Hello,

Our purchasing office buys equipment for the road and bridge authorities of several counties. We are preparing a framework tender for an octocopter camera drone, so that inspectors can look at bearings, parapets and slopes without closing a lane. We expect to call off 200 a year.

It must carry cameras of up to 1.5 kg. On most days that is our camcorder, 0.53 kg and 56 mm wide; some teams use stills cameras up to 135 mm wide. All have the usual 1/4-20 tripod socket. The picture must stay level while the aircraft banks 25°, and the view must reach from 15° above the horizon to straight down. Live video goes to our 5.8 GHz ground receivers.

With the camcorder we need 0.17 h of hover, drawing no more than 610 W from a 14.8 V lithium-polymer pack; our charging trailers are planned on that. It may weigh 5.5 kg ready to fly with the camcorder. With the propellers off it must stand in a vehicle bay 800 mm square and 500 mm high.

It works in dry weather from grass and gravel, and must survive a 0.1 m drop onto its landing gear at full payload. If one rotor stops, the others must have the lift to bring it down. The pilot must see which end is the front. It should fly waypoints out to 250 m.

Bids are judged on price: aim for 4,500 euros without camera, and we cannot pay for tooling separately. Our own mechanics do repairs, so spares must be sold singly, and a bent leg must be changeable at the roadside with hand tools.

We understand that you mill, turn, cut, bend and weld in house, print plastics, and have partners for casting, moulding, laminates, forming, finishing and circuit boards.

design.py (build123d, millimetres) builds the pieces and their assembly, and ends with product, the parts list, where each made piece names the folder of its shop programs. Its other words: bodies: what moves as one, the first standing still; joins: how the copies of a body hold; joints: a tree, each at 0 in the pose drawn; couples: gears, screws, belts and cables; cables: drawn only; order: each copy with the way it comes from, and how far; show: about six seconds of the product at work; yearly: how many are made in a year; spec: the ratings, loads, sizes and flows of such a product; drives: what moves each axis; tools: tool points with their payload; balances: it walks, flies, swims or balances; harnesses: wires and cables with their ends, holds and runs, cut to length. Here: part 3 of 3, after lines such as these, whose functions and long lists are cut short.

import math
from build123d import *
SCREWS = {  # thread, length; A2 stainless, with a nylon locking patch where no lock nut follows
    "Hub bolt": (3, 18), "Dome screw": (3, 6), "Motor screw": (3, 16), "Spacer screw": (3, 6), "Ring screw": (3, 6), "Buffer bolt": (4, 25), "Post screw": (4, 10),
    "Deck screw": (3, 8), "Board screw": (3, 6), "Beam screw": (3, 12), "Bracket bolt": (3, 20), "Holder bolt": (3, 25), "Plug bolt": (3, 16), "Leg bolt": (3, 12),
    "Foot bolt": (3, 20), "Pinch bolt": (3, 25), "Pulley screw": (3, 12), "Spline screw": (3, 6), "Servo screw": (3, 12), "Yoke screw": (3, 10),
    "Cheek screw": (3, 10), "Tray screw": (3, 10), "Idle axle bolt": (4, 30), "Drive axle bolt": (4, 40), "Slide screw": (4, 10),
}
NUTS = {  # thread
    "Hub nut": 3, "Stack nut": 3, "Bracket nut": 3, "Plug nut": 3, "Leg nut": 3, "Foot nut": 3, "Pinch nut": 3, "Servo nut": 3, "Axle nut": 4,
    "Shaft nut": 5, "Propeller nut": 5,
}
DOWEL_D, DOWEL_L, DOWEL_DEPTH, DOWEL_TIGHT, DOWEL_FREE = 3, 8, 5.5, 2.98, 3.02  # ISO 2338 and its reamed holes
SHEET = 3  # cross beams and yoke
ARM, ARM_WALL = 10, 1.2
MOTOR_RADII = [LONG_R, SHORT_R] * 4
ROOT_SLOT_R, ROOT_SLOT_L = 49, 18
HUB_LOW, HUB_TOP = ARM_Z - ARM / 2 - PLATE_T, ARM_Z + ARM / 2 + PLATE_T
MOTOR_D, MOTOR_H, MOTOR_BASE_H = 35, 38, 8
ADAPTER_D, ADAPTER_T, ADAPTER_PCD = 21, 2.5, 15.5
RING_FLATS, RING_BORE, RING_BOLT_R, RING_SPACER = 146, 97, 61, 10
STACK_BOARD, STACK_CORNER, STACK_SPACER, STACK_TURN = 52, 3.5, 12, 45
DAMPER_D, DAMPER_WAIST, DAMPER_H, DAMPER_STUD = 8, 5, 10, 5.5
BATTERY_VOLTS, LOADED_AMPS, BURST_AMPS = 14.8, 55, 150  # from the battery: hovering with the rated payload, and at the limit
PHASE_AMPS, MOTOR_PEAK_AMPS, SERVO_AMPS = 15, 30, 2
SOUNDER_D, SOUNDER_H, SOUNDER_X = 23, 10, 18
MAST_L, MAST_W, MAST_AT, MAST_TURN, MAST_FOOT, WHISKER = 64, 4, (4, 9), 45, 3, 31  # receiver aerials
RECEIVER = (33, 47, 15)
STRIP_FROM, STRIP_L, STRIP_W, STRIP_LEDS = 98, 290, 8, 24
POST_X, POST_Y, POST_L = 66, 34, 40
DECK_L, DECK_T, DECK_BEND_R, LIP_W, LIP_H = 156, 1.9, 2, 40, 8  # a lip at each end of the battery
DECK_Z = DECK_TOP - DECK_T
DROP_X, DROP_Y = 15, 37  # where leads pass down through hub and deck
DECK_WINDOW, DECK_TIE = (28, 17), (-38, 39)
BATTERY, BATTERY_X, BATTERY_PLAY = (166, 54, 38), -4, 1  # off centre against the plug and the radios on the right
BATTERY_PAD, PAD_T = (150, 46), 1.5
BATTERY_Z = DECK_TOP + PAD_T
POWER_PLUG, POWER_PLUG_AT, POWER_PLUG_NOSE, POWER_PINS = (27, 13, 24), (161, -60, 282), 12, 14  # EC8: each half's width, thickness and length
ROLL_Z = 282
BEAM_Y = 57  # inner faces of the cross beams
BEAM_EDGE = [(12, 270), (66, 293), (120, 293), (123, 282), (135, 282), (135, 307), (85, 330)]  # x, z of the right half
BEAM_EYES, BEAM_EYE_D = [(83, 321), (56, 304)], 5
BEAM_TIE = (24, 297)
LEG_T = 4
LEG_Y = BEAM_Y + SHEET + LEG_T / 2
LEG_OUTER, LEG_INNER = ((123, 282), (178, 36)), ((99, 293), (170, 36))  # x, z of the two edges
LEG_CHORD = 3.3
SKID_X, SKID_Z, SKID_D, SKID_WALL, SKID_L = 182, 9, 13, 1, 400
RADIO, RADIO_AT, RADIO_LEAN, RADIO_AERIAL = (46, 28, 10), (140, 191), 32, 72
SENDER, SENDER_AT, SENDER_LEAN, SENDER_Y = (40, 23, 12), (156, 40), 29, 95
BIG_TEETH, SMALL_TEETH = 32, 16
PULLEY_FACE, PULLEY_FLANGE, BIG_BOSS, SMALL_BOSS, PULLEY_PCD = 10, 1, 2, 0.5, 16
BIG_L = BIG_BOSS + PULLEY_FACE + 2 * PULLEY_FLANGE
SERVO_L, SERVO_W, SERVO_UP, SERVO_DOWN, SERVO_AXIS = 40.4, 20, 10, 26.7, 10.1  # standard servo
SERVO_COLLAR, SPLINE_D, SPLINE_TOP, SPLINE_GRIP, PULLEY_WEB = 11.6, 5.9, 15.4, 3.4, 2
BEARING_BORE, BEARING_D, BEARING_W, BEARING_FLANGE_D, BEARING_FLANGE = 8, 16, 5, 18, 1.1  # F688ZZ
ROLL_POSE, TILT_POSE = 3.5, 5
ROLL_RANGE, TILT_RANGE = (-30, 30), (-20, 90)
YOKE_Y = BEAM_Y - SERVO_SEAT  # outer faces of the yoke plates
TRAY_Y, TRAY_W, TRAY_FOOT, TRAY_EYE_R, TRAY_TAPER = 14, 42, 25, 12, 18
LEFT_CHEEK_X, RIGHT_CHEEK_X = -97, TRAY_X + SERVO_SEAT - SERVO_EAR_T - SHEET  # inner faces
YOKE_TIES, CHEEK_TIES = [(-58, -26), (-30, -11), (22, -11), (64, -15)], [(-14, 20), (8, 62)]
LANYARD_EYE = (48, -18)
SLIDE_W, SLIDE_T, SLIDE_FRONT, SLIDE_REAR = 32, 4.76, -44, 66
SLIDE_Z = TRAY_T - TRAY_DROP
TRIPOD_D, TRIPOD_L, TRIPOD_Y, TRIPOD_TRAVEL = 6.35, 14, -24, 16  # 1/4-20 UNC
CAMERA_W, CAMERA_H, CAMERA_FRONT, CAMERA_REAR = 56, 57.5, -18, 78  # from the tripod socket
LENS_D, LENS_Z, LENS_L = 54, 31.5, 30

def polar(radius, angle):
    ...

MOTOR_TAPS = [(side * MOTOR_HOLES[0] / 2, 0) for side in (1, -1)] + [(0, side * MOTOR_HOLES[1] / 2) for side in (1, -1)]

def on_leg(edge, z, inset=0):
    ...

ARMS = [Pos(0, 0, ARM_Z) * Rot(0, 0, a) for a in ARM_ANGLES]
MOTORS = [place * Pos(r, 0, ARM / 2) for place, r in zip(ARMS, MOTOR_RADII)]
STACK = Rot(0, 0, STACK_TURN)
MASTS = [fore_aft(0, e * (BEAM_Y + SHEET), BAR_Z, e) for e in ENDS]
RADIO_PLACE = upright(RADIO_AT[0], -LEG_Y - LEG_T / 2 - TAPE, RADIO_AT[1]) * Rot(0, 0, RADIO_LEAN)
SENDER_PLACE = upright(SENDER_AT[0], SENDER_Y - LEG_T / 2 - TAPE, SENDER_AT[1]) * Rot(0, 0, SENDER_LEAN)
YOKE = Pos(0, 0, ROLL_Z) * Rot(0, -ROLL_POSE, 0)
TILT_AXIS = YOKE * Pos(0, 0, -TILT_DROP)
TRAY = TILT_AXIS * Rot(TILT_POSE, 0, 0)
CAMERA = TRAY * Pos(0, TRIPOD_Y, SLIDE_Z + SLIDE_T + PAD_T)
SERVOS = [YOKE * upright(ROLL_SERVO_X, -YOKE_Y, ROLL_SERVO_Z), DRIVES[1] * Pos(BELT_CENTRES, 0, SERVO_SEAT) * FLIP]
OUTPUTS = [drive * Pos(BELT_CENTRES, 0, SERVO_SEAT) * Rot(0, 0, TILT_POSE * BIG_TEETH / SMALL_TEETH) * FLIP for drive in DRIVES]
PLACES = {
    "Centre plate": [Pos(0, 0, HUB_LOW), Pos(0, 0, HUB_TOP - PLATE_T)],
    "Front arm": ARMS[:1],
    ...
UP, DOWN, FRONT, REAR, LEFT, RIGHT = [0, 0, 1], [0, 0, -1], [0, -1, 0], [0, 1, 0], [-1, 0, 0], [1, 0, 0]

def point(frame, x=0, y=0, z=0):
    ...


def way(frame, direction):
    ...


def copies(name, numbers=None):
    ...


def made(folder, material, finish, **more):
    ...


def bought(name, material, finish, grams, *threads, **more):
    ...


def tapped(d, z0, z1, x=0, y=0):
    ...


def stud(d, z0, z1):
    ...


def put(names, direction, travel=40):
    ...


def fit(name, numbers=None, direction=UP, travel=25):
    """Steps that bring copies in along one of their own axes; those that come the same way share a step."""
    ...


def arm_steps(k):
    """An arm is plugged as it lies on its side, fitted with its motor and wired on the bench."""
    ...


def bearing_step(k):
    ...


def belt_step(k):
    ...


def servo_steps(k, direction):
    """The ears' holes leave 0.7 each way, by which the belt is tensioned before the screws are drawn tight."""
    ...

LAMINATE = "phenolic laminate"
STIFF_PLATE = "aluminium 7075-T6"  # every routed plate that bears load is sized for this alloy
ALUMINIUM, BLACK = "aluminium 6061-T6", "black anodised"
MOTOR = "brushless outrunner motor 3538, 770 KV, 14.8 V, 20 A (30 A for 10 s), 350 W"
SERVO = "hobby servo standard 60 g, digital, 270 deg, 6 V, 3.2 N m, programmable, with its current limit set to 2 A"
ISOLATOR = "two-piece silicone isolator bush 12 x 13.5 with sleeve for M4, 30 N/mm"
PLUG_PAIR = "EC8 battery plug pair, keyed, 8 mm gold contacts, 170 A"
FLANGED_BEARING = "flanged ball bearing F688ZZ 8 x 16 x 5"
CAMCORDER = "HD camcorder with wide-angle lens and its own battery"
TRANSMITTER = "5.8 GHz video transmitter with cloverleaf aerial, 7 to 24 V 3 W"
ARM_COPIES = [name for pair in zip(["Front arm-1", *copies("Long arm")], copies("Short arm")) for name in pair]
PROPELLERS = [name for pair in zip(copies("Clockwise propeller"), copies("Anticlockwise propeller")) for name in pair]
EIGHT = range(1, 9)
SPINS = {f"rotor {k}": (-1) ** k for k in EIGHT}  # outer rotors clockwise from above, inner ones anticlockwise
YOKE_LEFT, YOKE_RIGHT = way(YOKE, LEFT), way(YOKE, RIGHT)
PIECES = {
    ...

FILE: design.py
    "Root grommet": made("root_grommet", "PA12", "black plastic"),
    "Window grommet": made("window_grommet", "PA12", "black plastic"),
    "Arm plug": made("arm_plug", "PA12", "black plastic"),
    "Root plug": made("root_plug", "PA12", "black plastic"),
    "Rim sleeve": made("rim_sleeve", ALUMINIUM, "aluminium"),
    "Dome block": made("dome_block", ALUMINIUM, BLACK),
    "Dome": made("dome", "PETG", "clear"),
    "Propeller adapter": made("propeller_adapter", "aluminium 7075-T6", BLACK),
    "Power board": made("power_board", "FR4", "black plastic"),
    "Motor controller": made("motor_controller", "FR4", "red plastic"),
    "Flight board": made("flight_board", "FR4", "red plastic"),
    "Navigation board": made("navigation_board", "FR4", "red plastic"),
    "Satellite board": made("satellite_board", "FR4", "black plastic"),
    "Servo board": made("servo_board", "FR4", "black plastic"),
    "Deck": made("deck", "aluminium 5052-H32", BLACK),
    "Deck grommet": made("deck_grommet", "PA12", "black plastic"),
    "Battery pad": made("battery_pad", "rubber EPDM", "black rubber"),
    "Aerial mast": made("aerial_mast", "PA12", "black plastic"),
    "Plug holder": made("plug_holder", "PA12", "black plastic"),
    "Deck bar": made("deck_bar", ALUMINIUM, BLACK),
    "Cross beam": made("cross_beam", STIFF_PLATE, BLACK),
    "Leg": made("leg", STIFF_PLATE, BLACK),
    "Leg bracket": made("leg_bracket", "PA12", "black plastic"),
    "Skid clamp": made("skid_clamp", "PA12", "black plastic"),
    "Skid": made("skid", ALUMINIUM, BLACK),
    "Transmitter plate": made("transmitter_plate", LAMINATE, "black plastic"),
    "Roll shaft": made("roll_shaft", "stainless steel 303", "stainless steel"),
    "Front spacer": made("front_spacer", ALUMINIUM, "aluminium"),
    "Rear spacer": made("rear_spacer", ALUMINIUM, "aluminium"),
    "Front yoke plate": made("front_yoke_plate", STIFF_PLATE, BLACK),
    "Rear yoke plate": made("rear_yoke_plate", STIFF_PLATE, BLACK),
    "Yoke block": made("yoke_block", ALUMINIUM, BLACK),
    "Left cheek": made("left_cheek", STIFF_PLATE, BLACK),
    "Right cheek": made("right_cheek", STIFF_PLATE, BLACK),
    "Tray": made("tray", STIFF_PLATE, BLACK),
    "Tray arm": made("tray_arm", STIFF_PLATE, BLACK),
    "Axle washer": made("axle_washer", "aluminium 7075-T6", "aluminium"),
    "Idle axle": made("idle_axle", ALUMINIUM, "aluminium"),
    "Drive axle": made("drive_axle", ALUMINIUM, "aluminium"),
    "Tilt spacer": made("tilt_spacer", ALUMINIUM, "aluminium"),
    "Camera slide": made("camera_slide", ALUMINIUM, BLACK),
    "Camera pad": made("camera_pad", "rubber EPDM", "black rubber"),
    "Barometer foam": made("barometer_foam", "foam", "black foam"),
    "Motor base": bought(MOTOR, "aluminium", BLACK, 16, *[tapped(3, 0, MOTOR_BASE_H, x, y) for x, y in MOTOR_TAPS]),
    "Motor stator": bought(MOTOR, "copper on silicon steel", "copper", 52),
    "Motor bearing": bought(MOTOR, "bearing steel", "steel", 1),
    "Motor bell": bought(MOTOR, "aluminium and steel", BLACK, 44, *[tapped(2, MOTOR_H, MOTOR_H - 5, *polar(ADAPTER_PCD / 2, a)) for a in (0, 120, 240)]),
    "Clockwise propeller": bought("multirotor propeller 12 x 4.5 inch, clockwise, reamed bore 5, balanced to G6.3", "PA6-GF30", "black plastic", 18),
    "Anticlockwise propeller": bought("multirotor propeller 12 x 4.5 inch, anticlockwise, reamed bore 5, balanced to G6.3", "PA6-GF30", "black plastic", 18),
    "Light strip": bought("self-adhesive LED strip 8 x 290, 12 to 17 V 1.5 W", "polyimide", "dark grey plastic", 4),
    "Pin header": bought("board-to-board pin strip 2x5, 2.54 pitch, tails of 3 at both ends", "brass", "black plastic", 0.6),
    "Receiver": bought("2.4 GHz radio control receiver with two U.FL aerial sockets and foam tape, 5 V 0.3 W", "ABS", "dark grey plastic", 30),
    "Patch aerial": bought("ceramic GPS patch aerial 25 x 25 x 4, self-adhesive", "ceramic", "#d9b79a plastic", 9),
    "Ring spacer": bought("hexagon standoff M3 x 10, 5.5 across flats, aluminium", "aluminium", BLACK, 0.6, tapped(3, 0, RING_SPACER)),
    "Stack post": bought("hexagon standoff M3 x 12, 5.5 across flats, brass", "brass", "brass", 2.1, tapped(3, 0, STACK_SPACER)),
    "Stack damper": bought("waisted silicone gel mount 8 x 10 M3, two studs, 1 N/mm along and 0.25 N/mm across", "silicone rubber on steel studs", "black rubber", 1.6,
                           stud(3, 0, -DAMPER_STUD), stud(3, DAMPER_H, DAMPER_H + DAMPER_STUD)),
    "Stack spacer": bought("male-female hexagon standoff M3 x 12 + 6, 5.5 across flats, aluminium", "aluminium", BLACK, 0.9, tapped(3, 0, 6), stud(3, STACK_SPACER, STACK_SPACER + 6)),
    "Deck buffer": bought(ISOLATOR, "silicone", "black rubber", 0.7),
    "Buffer sleeve": bought(ISOLATOR, "stainless steel", "steel", 1.6),
    "Board spacer": bought("hexagon standoff M3 x 10, 5.5 across flats, aluminium", "aluminium", BLACK, 0.6, tapped(3, 0, RING_SPACER)),
    "Sounder": bought("self-driving piezo sounder 23 x 10 with leads and foam tape, 3 to 24 V 0.2 W, 100 dB at 30 cm", "ABS", "black plastic", 5),
    "Main plug": bought(PLUG_PAIR, "nylon and brass", "black plastic", 17),
    "Battery plug": bought(PLUG_PAIR, "nylon and brass", "black plastic", 17),
    "Deck post": bought("hexagon standoff M4 x 40, 7 across flats, aluminium", "aluminium", BLACK, 3.4, tapped(4, 0, POST_L)),
    "Battery": bought("lithium-polymer pack 4S 14.8 V 8000 mAh 25C", "lithium polymer", "dark blue plastic", 800),
    "Battery strap": bought("hook-and-loop battery strap 16 x 250", "fabric", "black fabric", 4, flexible=True),
    "Skid cap": bought("soft end cap over tube dia. 13", "rubber", "black rubber", 2.5),
    "Telemetry radio": bought("868 MHz telemetry radio with rod aerial and foam tape, 5 V 0.5 W", "ABS", "black plastic", 30),
    "Video transmitter": bought(TRANSMITTER, "aluminium", BLACK, 18),
    "Cloverleaf aerial": bought(TRANSMITTER, "copper", "black paint", 6),
    "Bearing outer ring": bought(FLANGED_BEARING, "bearing steel", "steel", 3),
    "Bearing inner ring": bought(FLANGED_BEARING, "bearing steel", "steel", 1.2),
    "Large pulley": bought("timing pulley HTD 3M, 32 teeth, 9 mm belt, bore 8, four M3 holes", "aluminium 6061", BLACK, 21,
                           *[tapped(3, 0, BIG_L, *polar(PULLEY_PCD / 2, 90 * k)) for k in range(4)]),
    "Servo pulley": bought("timing pulley HTD 3M, 16 teeth, 9 mm belt, one flange, for 25-tooth servo spline", "aluminium 6061", BLACK, 4.5),
    "Belt": bought("timing belt round-tooth 3 mm, 9 wide, endless, 168 long, 56 teeth", "rubber", "black rubber", 3.6, flexible=True),
    "Servo case": bought(SERVO, "pa6, glass-filled", "black plastic", 58.8),
    "Servo output": bought(SERVO, "brass", "brass", 1.2, tapped(3, SPLINE_TOP, SPLINE_TOP - 5)),
    "Tripod screw": bought("knurled tripod thumb screw 1/4-20 UNC x 14", "stainless steel", "steel", 8, stud(TRIPOD_D, 0, -TRIPOD_L)),
    "Camera": bought(CAMCORDER, "PC-ABS", "black plastic", 520, tapped(TRIPOD_D, 0, 6.5)),
    "Camera lens": bought(CAMCORDER, "glass", "#16243c plastic", 10),
    "Adapter screw": {"bought": "ISO4762 M2x6", "finish": "blackened steel"},  # with threadlocker
    "Propeller washer": {"bought": "ISO7089 M5"},
    "Servo washer": {"bought": "ISO7089 M3"},
    "Yoke dowel": {"bought": f"ISO2338 {DOWEL_D}x{DOWEL_L}"},
    "Wave washer": bought("wave spring washer 8 x 14 x 0.15, for 8 mm shaft, 25 N", "spring steel", "steel", 0.12, flexible=True),
    "Foot washer": bought("large or penny washer ISO7093 M3, 9 x 0.8, zinc steel", "steel", "blackened steel", 0.35),
    "Tripod spacer": bought("nylon washer 6.6 x 14 x 3", "nylon", "black plastic", 0.4),
    "Buffer washer": bought("heavy washer DIN 7349 M4, 4.3 x 12 x 1.6", "steel", "blackened steel", 1.2),
    "Slide washer": bought("heavy washer DIN 7349 M4, 4.3 x 12 x 1.6", "steel", "blackened steel", 1.2),
    **{name: {"bought": f"ISO7380 M{d}x{length}", "finish": "blackened steel"} for name, (d, length) in SCREWS.items()},
    **{name: {"bought": f"ISO10511 M{d}", "finish": "blackened steel"} for name, d in NUTS.items()},
}

BODIES = {
    "airframe": copies("Centre plate"),
    **{f"rotor {k}": [f"Motor bell-{k}", f"Propeller adapter-{k}", *copies("Adapter screw", range(3 * k - 2, 3 * k + 1)), PROPELLERS[k - 1],
                      f"Propeller washer-{k}", f"Propeller nut-{k}"] for k in EIGHT},
    "yoke": [copy for name in ("Front yoke plate", "Rear yoke plate", "Yoke block", "Yoke dowel", "Yoke screw", "Left cheek", "Right cheek", "Cheek screw", "Bearing outer ring", "Servo case",
                               "Servo washer", "Servo screw", "Servo nut", "Belt") for copy in copies(name)],
    "tray": [*[copy for name in ("Tray", "Idle axle", "Drive axle", "Tilt spacer", "Idle axle bolt", "Drive axle bolt", "Axle washer", "Axle nut", "Camera slide",
                                 "Tray arm", "Tray screw", "Slide washer", "Slide screw", "Camera pad", "Tripod spacer", "Tripod screw", "Camera", "Camera lens") for copy in copies(name)],
             "Large pulley-2", *copies("Pulley screw", range(5, 9)), *copies("Bearing inner ring", (3, 4))],
    "roll servo output": ["Servo output-1", "Servo pulley-1", "Spline screw-1"],
    "tilt servo output": ["Servo output-2", "Servo pulley-2", "Spline screw-2"],
}

JOINTS = [
    *[{"name": f"rotor {k}", "type": "hinge", "on": "airframe", "moves": f"rotor {k}", "at": point(MOTORS[k - 1], z=MOTOR_H / 2), "axis": UP} for k in EIGHT],
    {"name": "camera roll", "type": "hinge", "on": "airframe", "moves": "yoke", "at": point(YOKE), "axis": FRONT, "range": [a - ROLL_POSE for a in ROLL_RANGE]},
    {"name": "camera tilt", "type": "hinge", "on": "yoke", "moves": "tray", "at": point(TRAY), "axis": YOKE_RIGHT, "range": [a - TILT_POSE for a in TILT_RANGE]},
    {"name": "roll servo", "type": "hinge", "on": "yoke", "moves": "roll servo output", "at": point(OUTPUTS[0], z=SERVO_COLLAR), "axis": FRONT},
    {"name": "tilt servo", "type": "hinge", "on": "yoke", "moves": "tilt servo output", "at": point(OUTPUTS[1], z=SERVO_COLLAR), "axis": YOKE_RIGHT},
]

JOINS = [
    *[[f"{plug}-{k}", ARM_COPIES[k - 1], "press"] for plug in ("Arm plug", "Root plug") for k in EIGHT],
    *[[f"Yoke dowel-{k}", f"Yoke block-{(k + 3) // 4}", "press"] for k in EIGHT],
    ["Plug holder-1", "Main plug-1", "clamp"],
    *[[f"Pin header-{2 * k - j}", board, "solder"] for k in EIGHT for j in (0, 1) for board in ("Power board-1", f"Motor controller-{k}")],
    *[[f"Skid clamp-{k}", f"Skid-{skid}", "clamp"] for k, skid in enumerate((1, 1, 2, 2, 1), 1)],
    *[[f"Skid cap-{k}", f"Skid-{skid}", "press"] for k, skid in enumerate((1, 1, 2, 2), 1)],
    *[[f"Arm grommet-{k}", ARM_COPIES[k - 1], "glue"] for k in EIGHT],
    *[[lining, "Centre plate-2", "glue"] for lining in copies("Root grommet") + copies("Window grommet")],
    *[[lining, "Deck-1", "glue"] for lining in copies("Deck grommet") + copies("Battery pad")],
    ["Patch aerial-1", "Satellite board-1", "solder"],
    ["Camera pad-1", "Camera slide-1", "glue"],
    ["Barometer foam-1", "Flight board-1", "glue"],
    # retaining compound
    *[[ring, seat, "glue"] for ring, seat in zip(copies("Bearing outer ring"), ["Front yoke plate-1", "Rear yoke plate-1", "Left cheek-1", "Right cheek-1"])],
    # drawn tight and closed by hook and loop
    *[[strap, held, "tie"] for strap in copies("Battery strap") for held in ("Battery-1", "Deck-1")],
    # self-adhesive backing or foam tape
    ["Light strip-1", "Front arm-1", "glue"],
    ["Receiver-1", "Centre plate-2", "glue"],
    ["Sounder-1", "Deck-1", "glue"],
    ["Patch aerial-1", "Satellite board-1", "glue"],
    ["Telemetry radio-1", "Leg-1", "glue"],
    ["Video transmitter-1", "Transmitter plate-1", "glue"],
]

ORDER = [
    # arms, and the hub on a flat jig that holds the bolts upright
    *[step for k in EIGHT for step in arm_steps(k)],
    {"put": ["Centre plate-1"]}, *fit("Deck buffer"), *fit("Buffer sleeve"), *fit("Buffer washer", range(5, 9)), *fit("Buffer bolt", travel=30),
    *fit("Buffer washer", range(1, 5), DOWN), *fit("Deck post", direction=DOWN),
    *fit("Hub bolt"), put(copies("Rim sleeve"), UP), *fit("Dome block"), *[put([f"@arm {k}"], UP) for k in EIGHT],
    {"group": "upper plate", "steps": [{"put": ["Centre plate-2"]}, *fit("Spacer screw"), *fit("Ring spacer")]},
    put(["@upper plate"], UP), *fit("Hub nut"), *fit("Stack post"), *fit("Root grommet", direction=DOWN), *fit("Window grommet", direction=DOWN), *fit("Light strip"),
    # boards; the leads are soldered to the bare ring, before strips and controllers
    {"group": "power ring", "steps": [{"put": ["Power board-1"]}, *fit("Pin header"), *fit("Motor controller")]},
    put(["@power ring"], UP), *fit("Ring screw"),
    *fit("Receiver"), *fit("Stack damper"), *fit("Flight board"), put(["Barometer foam-1"], UP),
    *fit("Stack spacer", range(1, 5)), *fit("Navigation board"), *fit("Stack spacer", range(5, 9)),
    {"group": "satellite receiver", "steps": [{"put": ["Satellite board-1"]}, *fit("Patch aerial")]},
    put(["@satellite receiver"], UP), *fit("Stack nut"),
    # deck
    {"group": "deck", "steps": [{"put": ["Deck-1"]}, *fit("Deck bar", direction=DOWN), *fit("Deck screw"), *fit("Deck grommet", direction=DOWN), *fit("Battery pad"), *fit("Sounder"),
                                *fit("Board spacer"), *fit("Board screw", (1, 2)), *fit("Servo board"), *fit("Board screw", (3, 4))]},
    put(["@deck"], DOWN), *fit("Post screw"),
    # camera mount
    {"group": "right tray arm", "steps": [{"put": ["Tray arm-2"]}, *fit("Drive axle"), *fit("Large pulley", [2], travel=40), *fit("Pulley screw", range(5, 9)), *fit("Tilt spacer"),
                                          *fit("Axle washer", [4]), *fit("Drive axle bolt", travel=45)]},
    {"group": "tray", "steps": [{"put": ["Tray-1"]}, put(["Tray arm-1"], way(TRAY, UP)), put(["@right tray arm"], way(TRAY, UP)), *fit("Tray screw"),
                                *fit("Camera slide"), *fit("Slide washer"), *fit("Slide screw"), *fit("Camera pad"),
                                *fit("Idle axle"), *fit("Axle washer", [3]), *fit("Idle axle bolt", travel=35), belt_step(2)]},
    *[{"group": f"yoke block {k}", "steps": [{"put": [f"Yoke block-{k}"]}, *fit("Yoke dowel", range(4 * k - 3, 4 * k + 1))]} for k in (1, 2)],
    {"group": "left cheek", "steps": [{"put": ["Left cheek-1"]}, bearing_step(3)]},
    {"group": "right cheek", "steps": [{"put": ["Right cheek-1"]}, bearing_step(4), *servo_steps(2, YOKE_RIGHT)]},
    {"group": "rear yoke plate", "steps": [{"put": ["Rear yoke plate-1"]}, bearing_step(2)]},
    {"group": "mount", "steps": [{"put": ["Front yoke plate-1"]}, bearing_step(1), *servo_steps(1, FRONT),
                                 put(["@yoke block 1"], REAR), put(["@yoke block 2"], REAR), *fit("Yoke screw", range(1, 5)),
                                 put(["@rear yoke plate"], REAR), *fit("Yoke screw", range(5, 9)),
                                 put(["@right cheek"], YOKE_RIGHT), *fit("Cheek screw", range(5, 9)),
                                 put(["@tray"], YOKE_LEFT, 20),
                                 put(["@left cheek"], YOKE_LEFT), *fit("Cheek screw", range(1, 5)), *fit("Axle washer", (1, 2)), *fit("Axle nut")]},
    {"group": "front beam", "steps": [{"put": ["Cross beam-1"]}, put(["Roll shaft-1"], REAR), *fit("Shaft nut", [1]), put(["Large pulley-1"], REAR, 130),
                                      *fit("Pulley screw", range(1, 5)), belt_step(1), put(["Front spacer-1"], REAR, 130), put(["@mount"], REAR, 130),
                                      put(["Rear spacer-1"], REAR), put(["Wave washer-1"], REAR)]},
    put(["@front beam"], DOWN, 120), *fit("Aerial mast", [1]), *fit("Beam screw", range(1, 5)),
    put(["Cross beam-2"], REAR), *fit("Aerial mast", [2]), *fit("Beam screw", range(5, 9)), *fit("Shaft nut", [2]),
    # landing gear and radios
    put(copies("Leg", (1, 4)), FRONT), put(copies("Leg", (2, 3)), REAR), *fit("Leg bolt"), *fit("Leg nut", travel=10),
    *fit("Leg bracket", direction=RIGHT), put(["Plug holder-1"], FRONT), *fit("Holder bolt", travel=30), *fit("Bracket bolt"), *fit("Bracket nut", travel=10),
    put(["Main plug-1", "Battery plug-1"], UP, 50), *fit("Plug bolt"), *fit("Plug nut", travel=10),
    put(copies("Skid clamp", range(1, 5)), DOWN), *fit("Foot bolt", range(1, 5), travel=35), *fit("Foot washer", range(1, 5)), *fit("Foot nut", range(1, 5)),
    put(copies("Skid"), FRONT, SKID_L), *fit("Pinch bolt", EIGHT, travel=30), *fit("Pinch nut", EIGHT, travel=8),
    {"group": "video link", "steps": [{"put": ["Skid clamp-5"]}, put(["Transmitter plate-1"], UP), *fit("Foot bolt", [5], travel=35), *fit("Foot washer", [5]), *fit("Foot nut", [5])]},
    put(["@video link"], REAR, SKID_L / 2), *fit("Pinch bolt", (9, 10), travel=30), *fit("Pinch nut", (9, 10), travel=8),
    put(["Video transmitter-1", "Cloverleaf aerial-1"], FRONT, 5), *fit("Skid cap"), *fit("Telemetry radio"),
    # payload, battery, dome and propellers
    put(["Camera-1", "Camera lens-1"], way(TRAY, FRONT), 160), *fit("Tripod spacer"), *fit("Tripod screw"),
    {"put": ["Battery-1"], "path": [[0, 0, LIP_H - DECK_T - PAD_T + 0.5], [200, 0, 0]]}, {"put": copies("Battery strap"), "in_place": "threaded"},
    *fit("Dome", travel=90), *fit("Dome screw"),
    *fit("Propeller adapter"), *fit("Adapter screw"), put(PROPELLERS, UP), *fit("Propeller washer"), *fit("Propeller nut"),
]

# ---------------------------------------------------------------- wiring
#
# VBAT   14.8 V from the battery, 41 A in the hover and 55 A with the rated payload: EC8 pair (the main switch), AWG8, power board, pin strips,
#        eight motor controllers. This path has no fuse, as a blown one would drop the aircraft. Each controller reads its amplified shunt
#        (50 mV an amp) and its thermistor; together they hold the sum to 150 A in bursts, which gives twice the loaded weight in thrust.
#        The flight board watches the voltage, and at 13.6 V switches on the sounder under the deck and warns over the telemetry radio.
#        Fused branches: flight board 0.3 A (F1, 2 A), video transmitter 0.2 A (F2, 1 A), light strip 0.1 A (F3, 1 A), servo board 1.8 A (F4, 3 A).
# +6V    servo board: each servo has a 4 A converter of its own, and limits itself to 2 A. The pulses come from flight board J4.
# +5V    flight board U2, 2 A: receiver on J3, navigation board on J2, and from there the satellite board and, behind a 0.5 A switch, the telemetry radio.
# Motors each on its own controller by three AWG18 wires inside its arm. The rated 0.22 N m takes 18.5 A, which is 15 A rms in a wire, and the peak 29 A.
#        The controllers listen on COMMAND, each at its stored address, answer in turn on REPORT, and stop when commands stop. Each hangs on
#        these lines by resistors, so one that fails leaves the other seven running. The motors have neither brake nor encoder.
# Camera runs on its own battery; flight board J6 closes its shutter contact, and its video goes to the transmitter.


def on_board(board, reference, **more):
    return {"board": board, "ref": reference, **more}


def on_unit(copy, by, frame, at, out, row, **more):
    return {"on": copy, "by": by, "at": point(frame, *at), "out": way(frame, out), "row": way(frame, row), **more}


def inline(by, frame, out, mates, body):
    """One half of a plug pair that hangs in its leads."""
    return {"by": by, "at": point(frame), "out": way(frame, out), "row": way(frame, RIGHT), "mates": mates, "body": body}


def tie(copy, frame, at, along):
    return {"tie": copy, "at": point(frame, *at), "along": way(frame, along)}


def tape(copy, frame, at, along):
    return {"by": "tape", "on": copy, "at": point(frame, *at), "along": way(frame, along)}


def wires(a, b, size, *cores):
    """Pin to like pin; each core is its net, colour and amps."""
    return [[net, f"{a}.{pin}", f"{b}.{pin}", f"{size} {colour}", amps] for pin, (net, colour, amps) in enumerate(cores, 1)]


def lead(name, after, first, second, between, size, cores, holds=None, **dress):
    """A harness without branches."""
    return {"name": name, "after": after, "ends": {"a": first, "b": second}, "holds": holds or {}, "runs": [{"via": ["a", *between, "b"], **dress}],
            "wires": wires("a", "b", size, *cores)}


def supply(amps, net="VBAT"):
    return [(net, "red", amps), ("GND", "black", amps)]


def serial(rail, sent, received):
    return [(rail, "red", 0.1), (sent, "black", 0.01), (received, "black", 0.01), ("GND", "black", 0.1)]


def servo_cores(pulse):
    return [(pulse, "orange", 0.01), (f"+6V_{pulse}", "red", SERVO_AMPS), ("GND", "brown", SERVO_AMPS)]


def servo_end(k):
    return on_unit(f"Servo case-{k}", "lead", SERVOS[k - 1], (SERVO_AXIS, 0, 4 - SERVO_DOWN), RIGHT, REAR)


def plug_end(name):
    """The solder cups of one half of the EC8 pair."""
    return {**on_unit(f"{name}-1", "solder", PLACES[name][0], (0, 0, POWER_PLUG[2]), UP, RIGHT), "pitch": POWER_PINS}


def phase_lead(k):
    """Threaded through the arm on the bench, and soldered from above once the power ring is on."""
    frame, r = ARMS[k - 1], MOTOR_RADII[k - 1]
    loop = [(r - 24, 12, 6), (r - 26, 14, -4), (r - 29, 8, -14), (r - 36, 0, -12), (r - 45, 0, -3), (r - 58, 0, 0), (ROOT_SLOT_R + 9, 0, 0), (ROOT_SLOT_R - 3, 0, 5)]
    return lead(f"Motor {k}", f"Motor screw-{2 * k}", on_unit(f"Motor base-{k}", "lead", MOTORS[k - 1] * Rot(0, 0, 160), (MOTOR_D / 2, 0, 5), RIGHT, REAR),
                on_board(f"Motor controller-{k}", "J3", out=DOWN, after="@power ring"), [r - 21, *[point(frame, *p) for p in loop]], "AWG18 silicone",
                [(phase, "black", PHASE_AMPS) for phase in "UVW"], dressed=True)


def aerial_lead(k, side, length):
    """Coax from the receiver to a mast; its last 31 mm, taped on after threading, are the aerial. The two lie at right angles, before and behind the battery."""
    mast, name = MASTS[k - 1] * Pos(*MAST_AT, MAST_FOOT / 2) * Rot(0, -MAST_TURN, 0), f"Aerial mast-{k}"
    top = -side * (MAST_W / 2 + 0.7)
    down = [[side * 17, side * 41, 382], [side * 17, side * 42, 361], [side * 8 + 5, side * 58, 342]]
    return {"name": f"Aerial {k}", "after": RADIOS_FITTED,
            "ends": {"a": on_unit("Receiver-1", "U.FL", PLACES["Receiver"][0], (side * 12, side * 12, RECEIVER[2]), UP, REAR, exit=way(STACK, (side, 0, 0)), after="Receiver-1"),
                     "b": on_unit(name, "open", mast, (0, top, MAST_L), DOWN, RIGHT)},
            "holds": {"root": tape(name, mast, (0, top, MAST_L - WHISKER - 4), UP), "tip": tape(name, mast, (0, top, MAST_L - 8), UP)},
            "runs": [["a", length, *down, "root", WHISKER - 4, "tip", 8, "b"]], "cables": [{"kind": "coax", "d": 1.13, "from": "a", "to": "b"}]}


def gear_ties(beam, leg, end, heights):
    """Ties along the inner face of a cross beam and the rear face of its right leg; the tray's corner sweeps close before the rear leg."""
    (x0, z0), (x1, z1) = LEG_INNER
    ties = {"beam": tie(beam, FRAME, (BEAM_TIE[0], end * (BEAM_Y - LIFT), BEAM_TIE[1]), RIGHT),
            "eye": tie(beam, FRAME, (BEAM_EYES[1][0], end * (BEAM_Y - LIFT), BEAM_EYES[1][1] - 9), RIGHT)}
    for k, z in enumerate(heights, 1):
        ties[f"leg{k}"] = tie(leg, FRAME, (on_leg(LEG_INNER, z, LEG_CHORD / 2)[0], end * LEG_Y + LEG_T / 2 + LIFT, z), Vector(x1 - x0, 0, z1 - z0).normalized())
    return ties


def yoke_tie(k, lift):
    x, z = YOKE_TIES[k]
    return tie("Rear yoke plate-1", YOKE, (x, YOKE_Y + lift, z), RIGHT)


FRAME = Pos(0, 0, 0)
LIFT, BUNDLE_LIFT, MAIN_LIFT = 1.8, 2.4, 6.8  # from a face to the middle of what is tied on it: a lead, a braided bundle, the battery's pair
THIN = "AWG28 flex"  # 0.78 across, as the contacts of JST GH plugs ask
VIDEO_PLUG = TILT_AXIS * Pos(-84, -15, -83) * Rot(0, -38, 0)
BARE_RING, DECK_FITTED, GIMBAL_FITTED, RADIOS_FITTED = "Power board-1", "Post screw-4", "Shaft nut-2", "Telemetry radio-1"
VIDEO_CORES = [("VIDEO", "yellow", 0.01), ("VIDEO_GND", "black", 0.01)]

HARNESSES = [
    *[phase_lead(k) for k in EIGHT],
    lead("Main lead", RADIOS_FITTED, on_board("Power board-1", "J1", out=DOWN, after=BARE_RING), plug_end("Main plug"),
         [98, [23, -56, 360], [38, -58, 338], "eye", 92, [110, -57, 329], [146, -60, 327]], "AWG8 silicone", supply(LOADED_AMPS),
         {"eye": tie("Cross beam-1", FRAME, (BEAM_EYES[0][0], -BEAM_Y - SHEET / 2, BEAM_EDGE[-1][1] + MAIN_LIFT), RIGHT)}, dressed=True, cover="braid"),
    # The battery's lead passes 18 above the yoke's sweep and hangs before the leg in a releasable tie, with the cross beam between it and the yoke.
    lead("Battery lead", "Battery strap-2", on_unit("Battery-1", "lead", FRAME, (BATTERY_X + BATTERY[0] / 2, -14, BATTERY_Z + 28), RIGHT, REAR), plug_end("Battery plug"),
         [126, [97, -21, 345], [103, -44, 345], [104, -66, 339], [105, -74, 318], "leg", 112, [107, -72, 250], [122, -73, 231], [149, -69, 231]], "AWG8 silicone", supply(LOADED_AMPS),
         {"leg": tie("Leg-1", FRAME, (on_leg(LEG_INNER, 279, LEG_CHORD / 2)[0], -LEG_Y - LEG_T / 2 - MAIN_LIFT, 279), DOWN)}, dressed=True, cover="braid"),
    lead("Light", "@power ring", on_board("Power board-1", "J4", out=DOWN, after=BARE_RING), on_unit("Light strip-1", "lead", ARMS[0], (STRIP_FROM, 0, -ARM / 2 - 0.6), LEFT, REAR),
         [62, [-23, -58, 360], [-8, -59, 359], "tape", 29], "AWG28 silicone", supply(0.1, "V_LIGHT"), {"tape": tape("Centre plate-1", FRAME, (0, -71, HUB_LOW - 1), FRONT)}),
    lead("Flight supply", "Stack nut-4", on_board("Power board-1", "J2", out=UP, after=BARE_RING), on_board("Flight board-1", "J1"), [50, [-24, 50, 406], [-23, 37, 404]], "AWG24 silicone",
         [("V_FLIGHT>VBAT", "red", 0.3), ("COMMAND", "blue", 0.01), ("REPORT", "yellow", 0.01), ("GND", "black", 0.3)]),
    lead("Receiver", "Stack nut-4", on_unit("Receiver-1", "lead", PLACES["Receiver"][0], (-8, RECEIVER[1] / 2, 10), REAR, RIGHT), on_board("Flight board-1", "J3"),
         [31, point(STACK, -8, 37, 394)], THIN, [("PPM", "orange", 0.01), ("+5V", "red", 0.06), ("GND", "brown", 0.06)]),
    lead("Navigation", "Stack nut-4", on_board("Flight board-1", "J2"), on_board("Navigation board-1", "J1"), [28, point(STACK, 8, -39, 408)], THIN,
         [("+5V", "red", 0.25), *[(net, "grey", 0.01) for net in ("MOSI", "MISO", "SCK", "SELECT")], ("GND", "black", 0.25)]),
    lead("Satellite", "Stack nut-4", on_board("Navigation board-1", "J2", keyed="too short to reach J3"), on_board("Satellite board-1", "J1"), [26, point(STACK, 0, 39, 418)], THIN,
         serial("+5V", "GPS_IN", "GPS_OUT")),
    aerial_lead(1, -1, 125), aerial_lead(2, 1, 140),
    lead("Telemetry", RADIOS_FITTED, on_board("Navigation board-1", "J3"), on_unit("Telemetry radio-1", "JST GH 4", RADIO_PLACE, (-RADIO[0] / 2, 0, RADIO[2] / 2), LEFT, REAR),
         [150, [19, -34, 406], [DROP_X, -DROP_Y, 385], [DROP_X, -DROP_Y, 360], [10, -41, 318], [8, -47, 301], "beam", 33, "eye", 62, [88, -55, 286], "leg1", 44, "leg2", 64,
          [119, -60, 202], [111, -66, 183]], THIN, serial("+5V_RADIO", "DOWNLINK", "UPLINK"), gear_ties("Cross beam-1", "Leg-1", -1, (270, 228)), cover="sleeve"),
    lead("Sounder", DECK_FITTED, on_board("Flight board-1", "J5"), on_unit("Sounder-1", "lead", PLACES["Sounder"][0], (0, -SOUNDER_D / 2, 4), FRONT, RIGHT),
         [125, [16, 33, 396], [DROP_X - 2, DROP_Y, 380], [DROP_X - 2, DROP_Y, 360], [20, 35, 318]], "AWG28 silicone", [("V_SOUNDER", "red", 0.02), ("SOUNDER", "black", 0.02)], cover="twisted"),
    lead("Servo supply", DECK_FITTED, on_board("Power board-1", "J5", out=DOWN, after=BARE_RING), on_board("Servo board-1", "J1"),
         [65, [-22, -53, 362], [-34, -51, 355]], "AWG22 silicone", supply(1.8, "V_SERVO")),
    lead("Servo pulses", DECK_FITTED, on_board("Flight board-1", "J4"), on_board("Servo board-1", "J2", keyed="the only lead that reaches this socket"),
         [90, [-18, -33, 396], [-DROP_X, -DROP_Y, 385], [-DROP_X, -DROP_Y, 360], [-28, -44, 349]], THIN,
         [("ROLL", "orange", 0.01), ("GND", "black", 0.01), ("TILT", "yellow", 0.01), ("GND", "black", 0.01)], cover="twisted"),
    lead("Roll servo", GIMBAL_FITTED, on_board("Servo board-1", "J3", keyed="white housing and socket"), servo_end(1),
         [100, [-6, -44, 351], [7, -33, 340], [8, -33, 318], "deck", 42, "shaft", 85, point(YOKE, 11, 18, -3), point(YOKE, 3, 2, -20)],
         "AWG22 silicone", servo_cores("ROLL"), {"deck": tape("Deck-1", FRAME, (3, -19, DECK_Z - LIFT), REAR),
                                                 "shaft": tie("Roll shaft-1", FRAME, (0, 4, ROLL_Z + BEARING_BORE / 2 + LIFT), REAR)}, cover="twisted"),
    {"name": "Tilt and shutter", "after": GIMBAL_FITTED,
     "ends": {"tilt": on_board("Servo board-1", "J4", keyed="red housing and socket"), "servo": servo_end(2), "shutter": on_board("Flight board-1", "J6"),
              "camera": on_unit("Camera-1", "jack", CAMERA, (21.5, CAMERA_REAR, 38), REAR, RIGHT, exit=way(CAMERA, UP), after="Tripod screw-1")},
     "holds": {"tape": tape("Deck-1", FRAME, (-3, -17, DECK_Z - LIFT), REAR), "deck": tie("Deck-1", FRAME, (*DECK_TIE, DECK_Z - BUNDLE_LIFT), LEFT),
               "left": yoke_tie(1, BUNDLE_LIFT), "right": yoke_tie(2, BUNDLE_LIFT), "outer": yoke_tie(3, LIFT)},
     "runs": [{"via": ["tilt", 85, [-3, -46, 348], [4, -38, 338], [4, -36, 318], "tape", 80, [-8, 22, 311], "deck"], "cover": "twisted"},
              {"via": ["shutter", 150, [26, 25, 396], [DROP_X + 2, DROP_Y, 380], [DROP_X + 2, DROP_Y, 360], [8, 38, 318], [-4, 39, 310], "deck"], "cover": "twisted"},
              {"via": ["deck", 86, [-68, 42, 298], [-74, 38, 268], "left", 53, "right"], "cover": "braid"},
              {"via": ["right", 46, "outer", 110, point(YOKE, 100, 36, -20), point(YOKE, 124, 24, -32), point(YOKE, 134, 4, -48), "servo"], "cover": "twisted"},
              {"via": ["right", 148, point(YOKE, 44, 44, -24), point(YOKE, 44, 70, -60), "camera"], "cover": "twisted"}],
     "wires": [*wires("tilt", "servo", "AWG22 silicone", *servo_cores("TILT")), *wires("shutter", "camera", THIN, ("SHUTTER", "black", 0.01), ("GND", "black", 0.01))]},
    {"name": "Video", "after": RADIOS_FITTED,
     "ends": {"power": on_board("Power board-1", "J3", out=DOWN, after=BARE_RING),
              "sender": on_unit("Video transmitter-1", "JST GH 4", SENDER_PLACE, (-SENDER[0] / 2, 0, SENDER[2] / 2), LEFT, REAR),
              "plug": inline("JST SM 2", VIDEO_PLUG, UP, "Camera lead.b", "yoke")},
     "holds": {**gear_ties("Cross beam-2", "Leg-2", 1, (270, 183, 95)), "yoke": yoke_tie(0, LIFT),
               **{name: tie("Left cheek-1", TILT_AXIS, (LEFT_CHEEK_X - SHEET - 1.3, *at), UP) for name, at in zip(("low", "high"), CHEEK_TIES)}},
     "runs": [{"via": ["power", 115, [22, 54, 360], [12, 42, 320], [8, 46, 303], "beam"], "cover": "twisted"},
              {"via": ["plug", 100, point(TILT_AXIS, -103, -15, -50), point(TILT_AXIS, -102, -15, 0), "low", 50, "high", 83, point(YOKE, -104, 24, -47), point(YOKE, -92, 38, -42),
                       "yoke", 104, [-28, 46, 272], [0, 53, 294], "beam"], "cover": "sleeve"},
              {"via": ["beam", 33, "eye", 64, [74, 57, 289], [92, 66, 284], "leg1", 89, "leg2", 90, "leg3", 98, [154, 69, 66], [128, 77, 35], "sender"], "cover": "sleeve"}],
     "wires": [*wires("power", "sender", THIN, *supply(0.2, "V_SENDER")),
               *[[net, f"plug.{pin}", f"sender.{pin + 2}", f"{THIN} {colour}", amps] for pin, (net, colour, amps) in enumerate(VIDEO_CORES, 1)]]},
    lead("Camera lead", "Tripod screw-1", on_unit("Camera-1", "jack", CAMERA, (-CAMERA_W / 2, -9, 12), LEFT, REAR, exit=way(CAMERA, DOWN)),
         inline("JST SM 2", VIDEO_PLUG, DOWN, "Video.plug", "yoke"), [107, [-34, -24, 90], [-44, -16, 58]], "AWG28 silicone", VIDEO_CORES, cover="sleeve"),
]

SHOTS = [(22, 20), (-28, 45), (-ROLL_POSE, 85), (-ROLL_POSE, -20), (0, 0)]

product = {
    "name": "Octocopter camera drone",
    "yearly": 200,
    "pieces": PIECES,
    "bodies": BODIES,
    "joins": JOINS,
    "joints": JOINTS,
    "couples": [{"follows": f"{axis} servo", "drive": f"camera {axis}", "between": [f"Servo pulley-{k}", f"Large pulley-{k}"], "belt": f"Belt-{k}",
                 "ratio": BIG_TEETH / SMALL_TEETH}
                for k, axis in enumerate(("roll", "tilt"), 1)],
    "drives": [
        *[{"joint": f"rotor {k}", "by": [f"Motor base-{k}", f"Motor bell-{k}"], "rated": 0.22, "peak": 0.35, "speed": 48000, "brake": False} for k in EIGHT],
        *[{"joint": f"camera {axis}", "by": [f"Servo case-{k}", f"Servo output-{k}"], "rated": 1.8, "peak": 3, "speed": 180, "brake": False}
          for k, axis in enumerate(("roll", "tilt"), 1)],
    ],
    "tools": [{"on": "Tray-1", "at": point(CAMERA, 0, -TRIPOD_Y, LENS_Z), "payload_kg": 1.5}],
    "balances": True,
    "harnesses": HARNESSES,
    # Safety lanyard from the yoke round the tray's rear bar, with slack for the whole tilt.
    "cables": [{"d": 1, "finish": "black fabric", "through": [["yoke", point(YOKE, LANYARD_EYE[0], YOKE_Y, LANYARD_EYE[1]), way(YOKE, (0, 0.7, -0.7))],
                                                              ["tray", point(TRAY, 28, 72, 8), way(TRAY, DOWN)],
                                                              ["tray", point(TRAY, 40, TRAY_Y + TRAY_W / 2, SLIDE_Z - 1), way(TRAY, (0, -0.7, -0.7))]]}],
    "order": ORDER,
    "show": [{"move": {"camera roll": roll, "camera tilt": tilt, **{rotor: spin * 1080 * k for rotor, spin in SPINS.items()}}, "seconds": 1.5, "steady": True}
             for k, (roll, tilt) in enumerate(SHOTS, 1)],
    "spec": {"grams": 4400, "volts": 14.8, "watts": 610, "run_hours": 0.17,
             "loads": [{"on": "Motor base-3", "newtons": 16, "way": UP, "at": point(MOTORS[2])},
                       {"on": "Camera slide-1", "newtons": 195, "way": DOWN, "at": point(TRAY, 0, TRAY_Y, SLIDE_Z + SLIDE_T)}]},  # the rated payload in a drop of 0.1 m
}
